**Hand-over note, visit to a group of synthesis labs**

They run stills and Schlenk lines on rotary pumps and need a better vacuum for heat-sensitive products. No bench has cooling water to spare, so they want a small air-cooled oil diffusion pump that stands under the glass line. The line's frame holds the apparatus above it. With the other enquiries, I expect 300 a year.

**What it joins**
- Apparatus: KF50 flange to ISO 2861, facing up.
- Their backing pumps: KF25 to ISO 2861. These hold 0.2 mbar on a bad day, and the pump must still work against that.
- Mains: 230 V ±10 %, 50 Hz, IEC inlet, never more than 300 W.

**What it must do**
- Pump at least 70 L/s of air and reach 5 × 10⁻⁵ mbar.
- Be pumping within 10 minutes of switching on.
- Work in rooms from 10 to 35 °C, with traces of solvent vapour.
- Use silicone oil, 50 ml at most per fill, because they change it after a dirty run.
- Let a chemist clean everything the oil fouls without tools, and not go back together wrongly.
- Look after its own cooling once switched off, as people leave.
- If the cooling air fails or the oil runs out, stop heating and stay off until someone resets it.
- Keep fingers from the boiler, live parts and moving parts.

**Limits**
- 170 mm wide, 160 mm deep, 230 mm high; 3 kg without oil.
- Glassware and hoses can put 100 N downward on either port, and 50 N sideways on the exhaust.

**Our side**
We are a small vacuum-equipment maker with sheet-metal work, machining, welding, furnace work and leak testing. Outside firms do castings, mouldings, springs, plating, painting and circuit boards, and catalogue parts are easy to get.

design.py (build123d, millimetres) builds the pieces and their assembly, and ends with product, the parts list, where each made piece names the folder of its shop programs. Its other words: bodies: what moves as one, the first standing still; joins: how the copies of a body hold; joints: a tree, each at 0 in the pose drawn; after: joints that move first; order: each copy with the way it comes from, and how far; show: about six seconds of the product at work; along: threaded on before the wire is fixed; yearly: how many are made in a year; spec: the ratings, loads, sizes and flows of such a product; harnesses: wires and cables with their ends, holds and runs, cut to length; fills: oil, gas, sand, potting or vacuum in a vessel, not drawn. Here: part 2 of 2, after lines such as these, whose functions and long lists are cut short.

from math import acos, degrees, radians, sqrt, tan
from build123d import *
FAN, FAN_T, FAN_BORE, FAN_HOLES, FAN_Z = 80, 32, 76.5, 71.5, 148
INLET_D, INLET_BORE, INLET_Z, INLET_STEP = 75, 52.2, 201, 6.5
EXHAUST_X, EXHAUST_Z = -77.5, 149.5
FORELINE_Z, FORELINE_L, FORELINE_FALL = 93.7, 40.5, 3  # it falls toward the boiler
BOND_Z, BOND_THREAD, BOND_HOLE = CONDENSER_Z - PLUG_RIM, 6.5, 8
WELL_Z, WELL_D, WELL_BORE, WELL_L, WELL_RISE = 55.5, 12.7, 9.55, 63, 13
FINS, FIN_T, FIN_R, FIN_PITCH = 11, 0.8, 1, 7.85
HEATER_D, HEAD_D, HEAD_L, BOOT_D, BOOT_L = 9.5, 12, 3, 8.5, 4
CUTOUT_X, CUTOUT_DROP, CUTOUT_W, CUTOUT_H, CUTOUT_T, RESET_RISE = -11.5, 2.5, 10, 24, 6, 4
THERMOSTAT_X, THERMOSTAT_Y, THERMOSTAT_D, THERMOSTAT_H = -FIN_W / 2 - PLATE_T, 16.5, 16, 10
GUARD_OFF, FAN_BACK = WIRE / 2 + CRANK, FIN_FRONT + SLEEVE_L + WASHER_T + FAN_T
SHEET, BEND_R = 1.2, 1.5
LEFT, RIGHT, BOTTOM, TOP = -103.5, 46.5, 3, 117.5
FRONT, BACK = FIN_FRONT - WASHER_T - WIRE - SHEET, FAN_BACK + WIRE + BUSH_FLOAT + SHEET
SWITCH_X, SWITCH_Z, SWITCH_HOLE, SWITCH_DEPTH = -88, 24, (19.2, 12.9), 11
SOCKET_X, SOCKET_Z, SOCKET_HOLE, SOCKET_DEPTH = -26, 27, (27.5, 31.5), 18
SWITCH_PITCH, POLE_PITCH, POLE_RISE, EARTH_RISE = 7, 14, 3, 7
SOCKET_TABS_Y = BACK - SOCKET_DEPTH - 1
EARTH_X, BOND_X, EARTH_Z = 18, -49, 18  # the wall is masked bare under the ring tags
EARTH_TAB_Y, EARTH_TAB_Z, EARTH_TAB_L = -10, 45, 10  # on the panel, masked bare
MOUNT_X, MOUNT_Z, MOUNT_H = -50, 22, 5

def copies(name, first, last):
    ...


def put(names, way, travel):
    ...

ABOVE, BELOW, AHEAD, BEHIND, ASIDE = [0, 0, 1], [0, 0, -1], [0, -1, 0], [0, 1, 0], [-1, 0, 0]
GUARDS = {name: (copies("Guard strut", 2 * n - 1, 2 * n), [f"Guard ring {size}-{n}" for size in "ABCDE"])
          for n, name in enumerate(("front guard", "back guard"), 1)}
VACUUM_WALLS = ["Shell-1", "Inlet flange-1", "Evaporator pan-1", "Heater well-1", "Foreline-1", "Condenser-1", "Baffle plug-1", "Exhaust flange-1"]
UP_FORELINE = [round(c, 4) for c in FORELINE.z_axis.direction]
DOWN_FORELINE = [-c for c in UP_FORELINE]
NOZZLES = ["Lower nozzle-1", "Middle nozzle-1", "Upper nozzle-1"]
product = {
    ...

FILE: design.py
    "joins": [
        # vacuum seams: TIG butt welds under argon purge, fused right through so that no crevice is left, and polished flush
        *[[piece, "Shell-1", "weld"] for piece in ("Inlet flange-1", "Evaporator pan-1")],
        *[[piece, "Condenser-1", "weld"] for piece in ("Baffle plug-1", "Exhaust flange-1")],
        # the foreline: right through at the condenser, and from inside the shell while its lower end is open
        *[["Foreline-1", piece, "weld"] for piece in ("Condenser-1", "Shell-1")],
        # TIG fillets, but a butt weld between the back wall and the shroud
        ["Ejector-1", "Lower nozzle-1", "weld"],
        *[[f"Sleeve-{n}", f"Saddle-{n}", "weld"] for n in (1, 2)],
        *[[piece, "Shroud-1", "weld"] for piece in ("Back wall-1", *copies("Screw tab", 1, 3))],
        *[[piece, "Back wall-1", "weld"] for piece in copies("Screw tab", 4, 6)],
        # resistance welds
        *[[ring, piece, "weld"] for struts, hoops in GUARDS.values() for ring in hoops for piece in struts],
        *[[piece, f"Sleeve-{n}", "weld"] for n in (1, 2, 3, 4) for piece in copies("Washer", 2 * n - 1, 2 * n)],
        ["Earth tab-1", "Panel-1", "weld"],
        # one pass through the vacuum furnace, in a jig that sets the sleeves to the fan's holes
        *[[piece, "Shell-1", "braze"] for piece in (*copies("Fin", 1, FINS), *copies("Saddle", 1, 2))],
        *[[piece, "Fin-1", "braze"] for piece in copies("Sleeve", 3, 4)],
        *[[piece, "Heater well-1", "braze"] for piece in ("Evaporator pan-1", "Cut-out bracket-1")],
        *[["Finger plate-1", piece, "braze"] for piece in ("Foreline-1", f"Fin-{FINS}")],
        ["Key pin-1", "Evaporator pan-1", "braze"],
        # fitted cold
        *[[piece, seat, "rests"] for piece, seat in zip(NOZZLES, ["Evaporator pan-1", *NOZZLES])],
        ["Clip-1", "Inlet flange-1", "snap"],
        ["Baffles-1", "Baffle plug-1", "rests"],
        *[[piece, "Back wall-1", "snap"] for piece in ("Switch-1", "Mains inlet-1")],
        *[[piece, "Back wall-1", "press"] for piece in (*copies("Earth stud", 1, 2), *copies("Standoff", 1, 4))],
        # the screen with heat-proof silicone; mount and feet are self-adhesive
        *[[piece, "Shroud-1", "glue"] for piece in ("Screen-1", "Tie mount-1")],
        *[[piece, "Panel-1", "glue"] for piece in copies("Foot", 1, 4)],
    ],
    "joints": [{"name": "fan", "type": "hinge", "on": "frame", "moves": "rotor", "at": [0, FAN_BACK - FAN_T / 2, FAN_Z], "axis": BEHIND}],
    "order": [
        {"group": "condenser", "steps": [{"put": ["Condenser-1"]}, put("Baffle plug-1", BELOW, 40), put("Exhaust flange-1", ABOVE, 10),
                                         put("Foreline-1", DOWN_FORELINE, 10), put("Finger plate-1", DOWN_FORELINE, 50)]},
        {"group": "boiler", "steps": [{"put": ["Evaporator pan-1"]}, put("Key pin-1", ABOVE, 20)]},
        {"group": "chimney", "steps": [{"put": ["Lower nozzle-1"]}, put("Ejector-1", ASIDE, 15)]},
        {"group": "panel", "steps": [{"put": ["Panel-1"]}, put("Earth tab-1", AHEAD, 50)]},
        *[{"group": name, "steps": [{"put": struts}, put(hoops, way, 10)]} for (name, (struts, hoops)), way in zip(GUARDS.items(), (BEHIND, AHEAD))],
        *[{"group": f"sleeve {n}", "steps": [{"put": [f"Sleeve-{n}"]}, put(f"Washer-{2 * n - 1}", AHEAD, 10), put(f"Washer-{2 * n}", BEHIND, 10)]}
          for n in (1, 2, 3, 4)],
        *[{"group": f"mount {n}", "steps": [{"put": [f"Saddle-{n}"]}, put(f"@sleeve {n}", ABOVE, 10)]} for n in (1, 2)],
        {"group": "pump", "steps": [
            {"put": ["Shell-1"]},
            put("Inlet flange-1", ABOVE, 10),
            *[put(piece, BELOW, 120) for piece in ("Fin-1", "@sleeve 3", "@sleeve 4", *copies("Fin", 2, FINS - 1),
                                                   "@mount 1", "@mount 2", f"Fin-{FINS}")],
            put("@condenser", UP_FORELINE, 20),
            put("@boiler", BELOW, 10),
            put("Heater well-1", AHEAD, 70),
            put("Cut-out bracket-1", AHEAD, 15),
            put(["Heater-1", "Lead boot-1"], AHEAD, 85),
            put("Lock nut-1", BEHIND, 20),  # 1 N m past its drag
            put("Thermal cut-out-1", AHEAD, 15),
            put("Cut-out screw-1", AHEAD, 15),
            {"put": ["Serrated washer-1"], "path": [[0, 4.8, 0], [-20, 0, 0]]},
            {"put": ["Cut-out nut-1"], "path": [[0, 4.3, 0], [-20, 0, 0]]},
            {"put": ["Fin thermostat-1"], "path": [[-7, 0, 0], [0, 30, 0]]},
            {"put": ["Thermostat nut-1"], "path": [[6, 0, 0], [0, 0, -60]]},  # with thread locker
            put(["Fan-1", "Fan rotor-1"], BEHIND, 10),
            put(copies("Fan rod", 1, 2), BEHIND, 135),
            put("@front guard", AHEAD, 10),
            put(copies("Cap nut", 1, 2), AHEAD, 10),  # all cap nuts with thread locker
            put("@back guard", BEHIND, 12),
            put(copies("Fan nut", 1, 2), BEHIND, 10)]},  # all fan nuts to 1 N m
        {"put": ["Shroud-1"]},
        put(copies("Screw tab", 1, 3), BEHIND, 10),
        put("Back wall-1", BEHIND, 10),
        put(copies("Screw tab", 4, 6), AHEAD, 10),
        put([*copies("Earth stud", 1, 2), *copies("Standoff", 1, 4)], BEHIND, 15),
        put("Screen-1", ASIDE, 160),
        put("Tie mount-1", BEHIND, 10),
        put(["Switch-1", "Mains inlet-1"], BEHIND, 30),
        put("Timer board-1", AHEAD, 20),
        put(["Earth nut-1", *copies("Board screw", 1, 4)], AHEAD, 15),  # the screws with thread locker
        put("@pump", ABOVE, 90),
        # The tie rods clamp the pump to the front wall; their bushes lie in the back wall, free to slide by the stack's tolerance.
        put(copies("Tie rod", 1, 2), BEHIND, 140),
        put(copies("Washer", 9, 10), AHEAD, 10),
        put(copies("Bush", 1, 2), BEHIND, 15),
        put(copies("Cap nut", 3, 4), AHEAD, 10),
        put(copies("Fan nut", 3, 4), BEHIND, 10),
        put("Serrated washer-2", BELOW, 10),
        put("Bond screw-1", BELOW, 10),
        put("Earth nut-2", AHEAD, 10),
        put("@panel", ASIDE, 160),
        put(copies("Panel screw", 1, 2), ABOVE, 15),
        put([*copies("Panel screw", 3, 6), *copies("Foot", 1, 4)], BELOW, 15),
        *[put(piece, ABOVE, 160) for piece in ("@chimney", *NOZZLES[1:])],
        put("Clip-1", ABOVE, 15),
        put("Baffles-1", ABOVE, 60),
    ],
    "harnesses": [
        {"name": "Supply", "after": "Board screw-1",
         "ends": {"inlet": {"on": "Mains inlet-1", "by": "spade 4.8", "at": [SOCKET_X, SOCKET_TABS_Y, SOCKET_Z + POLE_RISE], "out": AHEAD,
                            "row": ASIDE, "pitch": POLE_PITCH},
                  "board": {"board": "Timer board-1", "ref": "J1", "out": BELOW}},
         "runs": [["inlet", 75, [-42, 30, 24], "board"]],
         "wires": [["N", "inlet.2", "board.1", "0.75 mm2 silicone blue", 0.9], ["L", "inlet.1", "board.2", "0.75 mm2 silicone brown", 0.9]]},
        {"name": "Earth", "after": "Mains inlet-1",
         "ends": {"inlet": {"on": "Mains inlet-1", "by": "spade 4.8", "at": [SOCKET_X, SOCKET_TABS_Y, SOCKET_Z + EARTH_RISE], "out": AHEAD},
                  "stud": {"on": "Earth stud-1", "by": "ring M4", "at": [EARTH_X, BACK - SHEET, EARTH_Z], "out": ASIDE, "row": AHEAD}},
         "runs": [["inlet", 80, [-12, 38, 22], "stud"]],
         "wires": [["PE", "inlet.1", "stud.1", "0.75 mm2 silicone green-yellow"]]},
        {"name": "Pump bond", "after": "Fan nut-4",
         "ends": {"pump": {"on": "Bond screw-1", "by": "ring M3", "at": [EXHAUST_X, 0, BOND_Z], "out": BEHIND, "row": BELOW},
                  "stud": {"on": "Earth stud-2", "by": "ring M4", "at": [BOND_X, BACK - SHEET, EARTH_Z], "out": ASIDE, "row": AHEAD},
                  "panel": {"on": "Earth tab-1", "by": "spade 6.3", "at": [LEFT + SHEET + EARTH_TAB_L, EARTH_TAB_Y, EARTH_TAB_Z], "out": [1, 0, 0]}},
         "holds": {"fork": {"at": [-66, 45, 18], "along": AHEAD}},
         "runs": [["stud", 40, "fork"], ["fork", 80, [-70, 25, 50], "pump"], ["fork", 95, [-55, 15, 35], [-65, -8, 43], "panel"]],
         "wires": [["PE", end, "stud.1", "AWG18 PTFE green-yellow"] for end in ("pump.1", "panel.1")]},
        {"name": "Heater", "after": "Fan nut-4",
         "ends": {"heater": {"on": "Lead boot-1", "by": "lead", "at": [0, -WELL_L / 2 - HEAD_L - BOOT_L / 2, WELL_Z - BOOT_D / 2],
                             "out": BELOW, "row": ASIDE, "pitch": 2},
                  "cutout": {"on": "Thermal cut-out-1", "by": "lead", "out": BELOW, "row": ASIDE, "pitch": 3,
                             "at": [CUTOUT_X, -(WELL_L + CUTOUT_T) / 2, WELL_Z - CUTOUT_DROP - CUTOUT_H / 2]},
                  "thermostat": {"on": "Fin thermostat-1", "by": "lead", "out": BELOW, "row": ASIDE, "pitch": 3,
                                 "at": [THERMOSTAT_X - THERMOSTAT_H / 2, THERMOSTAT_Y, FORELINE_Z - THERMOSTAT_D / 2]},
                  "switch": {"on": "Switch-1", "by": "spade 4.8", "at": [SWITCH_X, BACK - SWITCH_DEPTH - 1, SWITCH_Z], "out": AHEAD,
                             "row": ASIDE, "pitch": SWITCH_PITCH},
                  "board": {"board": "Timer board-1", "ref": "J2", "out": BELOW}},
         "holds": {"tie": {"tie": "Tie mount-1", "at": [MOUNT_X, FRONT + SHEET + MOUNT_H + 2.2, MOUNT_Z], "along": ASIDE},
                   "merge": {"at": [-26, -34, MOUNT_Z + 2], "along": ASIDE},
                   "fork": {"at": [-80, 20, 24], "along": BEHIND}},
         "runs": [["heater", 42, "merge", 25, "tie"], ["cutout", 25, "merge"], {"via": ["tie", 70, "fork"], "cover": "sleeve"},
                  ["fork", 42, "switch"], ["fork", 50, "board"], ["fork", 85, [-75, 33, 40], [-50, 20, 65], "thermostat"]],
         "wires": [["L", "board.1", "thermostat.1", "AWG18 PTFE white", 0.9], ["COOLED", "thermostat.2", "cutout.1", "AWG18 PTFE white", 0.9],
                   ["GUARDED", "cutout.2", "switch.2", "AWG18 PTFE white", 0.9],
                   ["SWITCHED", "switch.1", "heater.1", "AWG18 PTFE red", 0.9], ["N", "heater.2", "board.2", "AWG18 PTFE red", 0.9],
                   ["SWITCHED", "switch.1", "board.3", "AWG20 PTFE black", 0.01]]},
        {"name": "Fan", "after": "Fan nut-4",
         "ends": {"fan": {"on": "Fan-1", "by": "lead", "at": [0, FAN_BACK - FAN_T / 2, FAN_Z - FAN / 2], "out": BELOW, "row": BEHIND, "pitch": 1.5},
                  "board": {"board": "Timer board-1", "ref": "J3"}},
         "runs": [["fan", 70, [-18, 50, 75], "board"]],
         "wires": [["+12V", "board.1", "fan.1", "AWG24 red", 0.17], ["FAN", "board.2", "fan.2", "AWG24 black", 0.17]]},
    ],
    "fills": [{"in": "Shell-1", "of": "silicone oil", "litres": 0.03}],
    "show": [{"move": {"fan": 2160}, "seconds": 6, "steady": True}],
    "spec": {
        "mates": [["Inlet flange-1", "KF50 flange", [0, 0, INLET_Z], ABOVE], ["Exhaust flange-1", "KF25 flange", [EXHAUST_X, 0, EXHAUST_Z], ABOVE]],
        "vacuum": VACUUM_WALLS, "mbar": 2.7e-5, "wetted": [*VACUUM_WALLS, *NOZZLES, "Ejector-1", "Key pin-1", "Clip-1", "Baffles-1"], "meets": ["silicone oil"],
        "range_c": [10, 35], "volts": 230, "watts": 200, "grams": 2600, "size": [150, 140, 201], "hot": {"Heater-1": 275},
        "loads": [{"on": "Inlet flange-1", "newtons": 100, "way": BELOW, "at": [0, 0, INLET_Z]},
                  {"on": "Exhaust flange-1", "newtons": 100, "way": BELOW, "at": [EXHAUST_X, 0, EXHAUST_Z]},
                  {"on": "Exhaust flange-1", "newtons": 50, "way": AHEAD, "at": [EXHAUST_X, 0, EXHAUST_Z]}],
        "flows": [{"of": "air", "bar": 0, "in": [15, 10, INLET_Z - 3], "out": [EXHAUST_X + 7.5, 0, EXHAUST_Z - 3]}],
    },
}
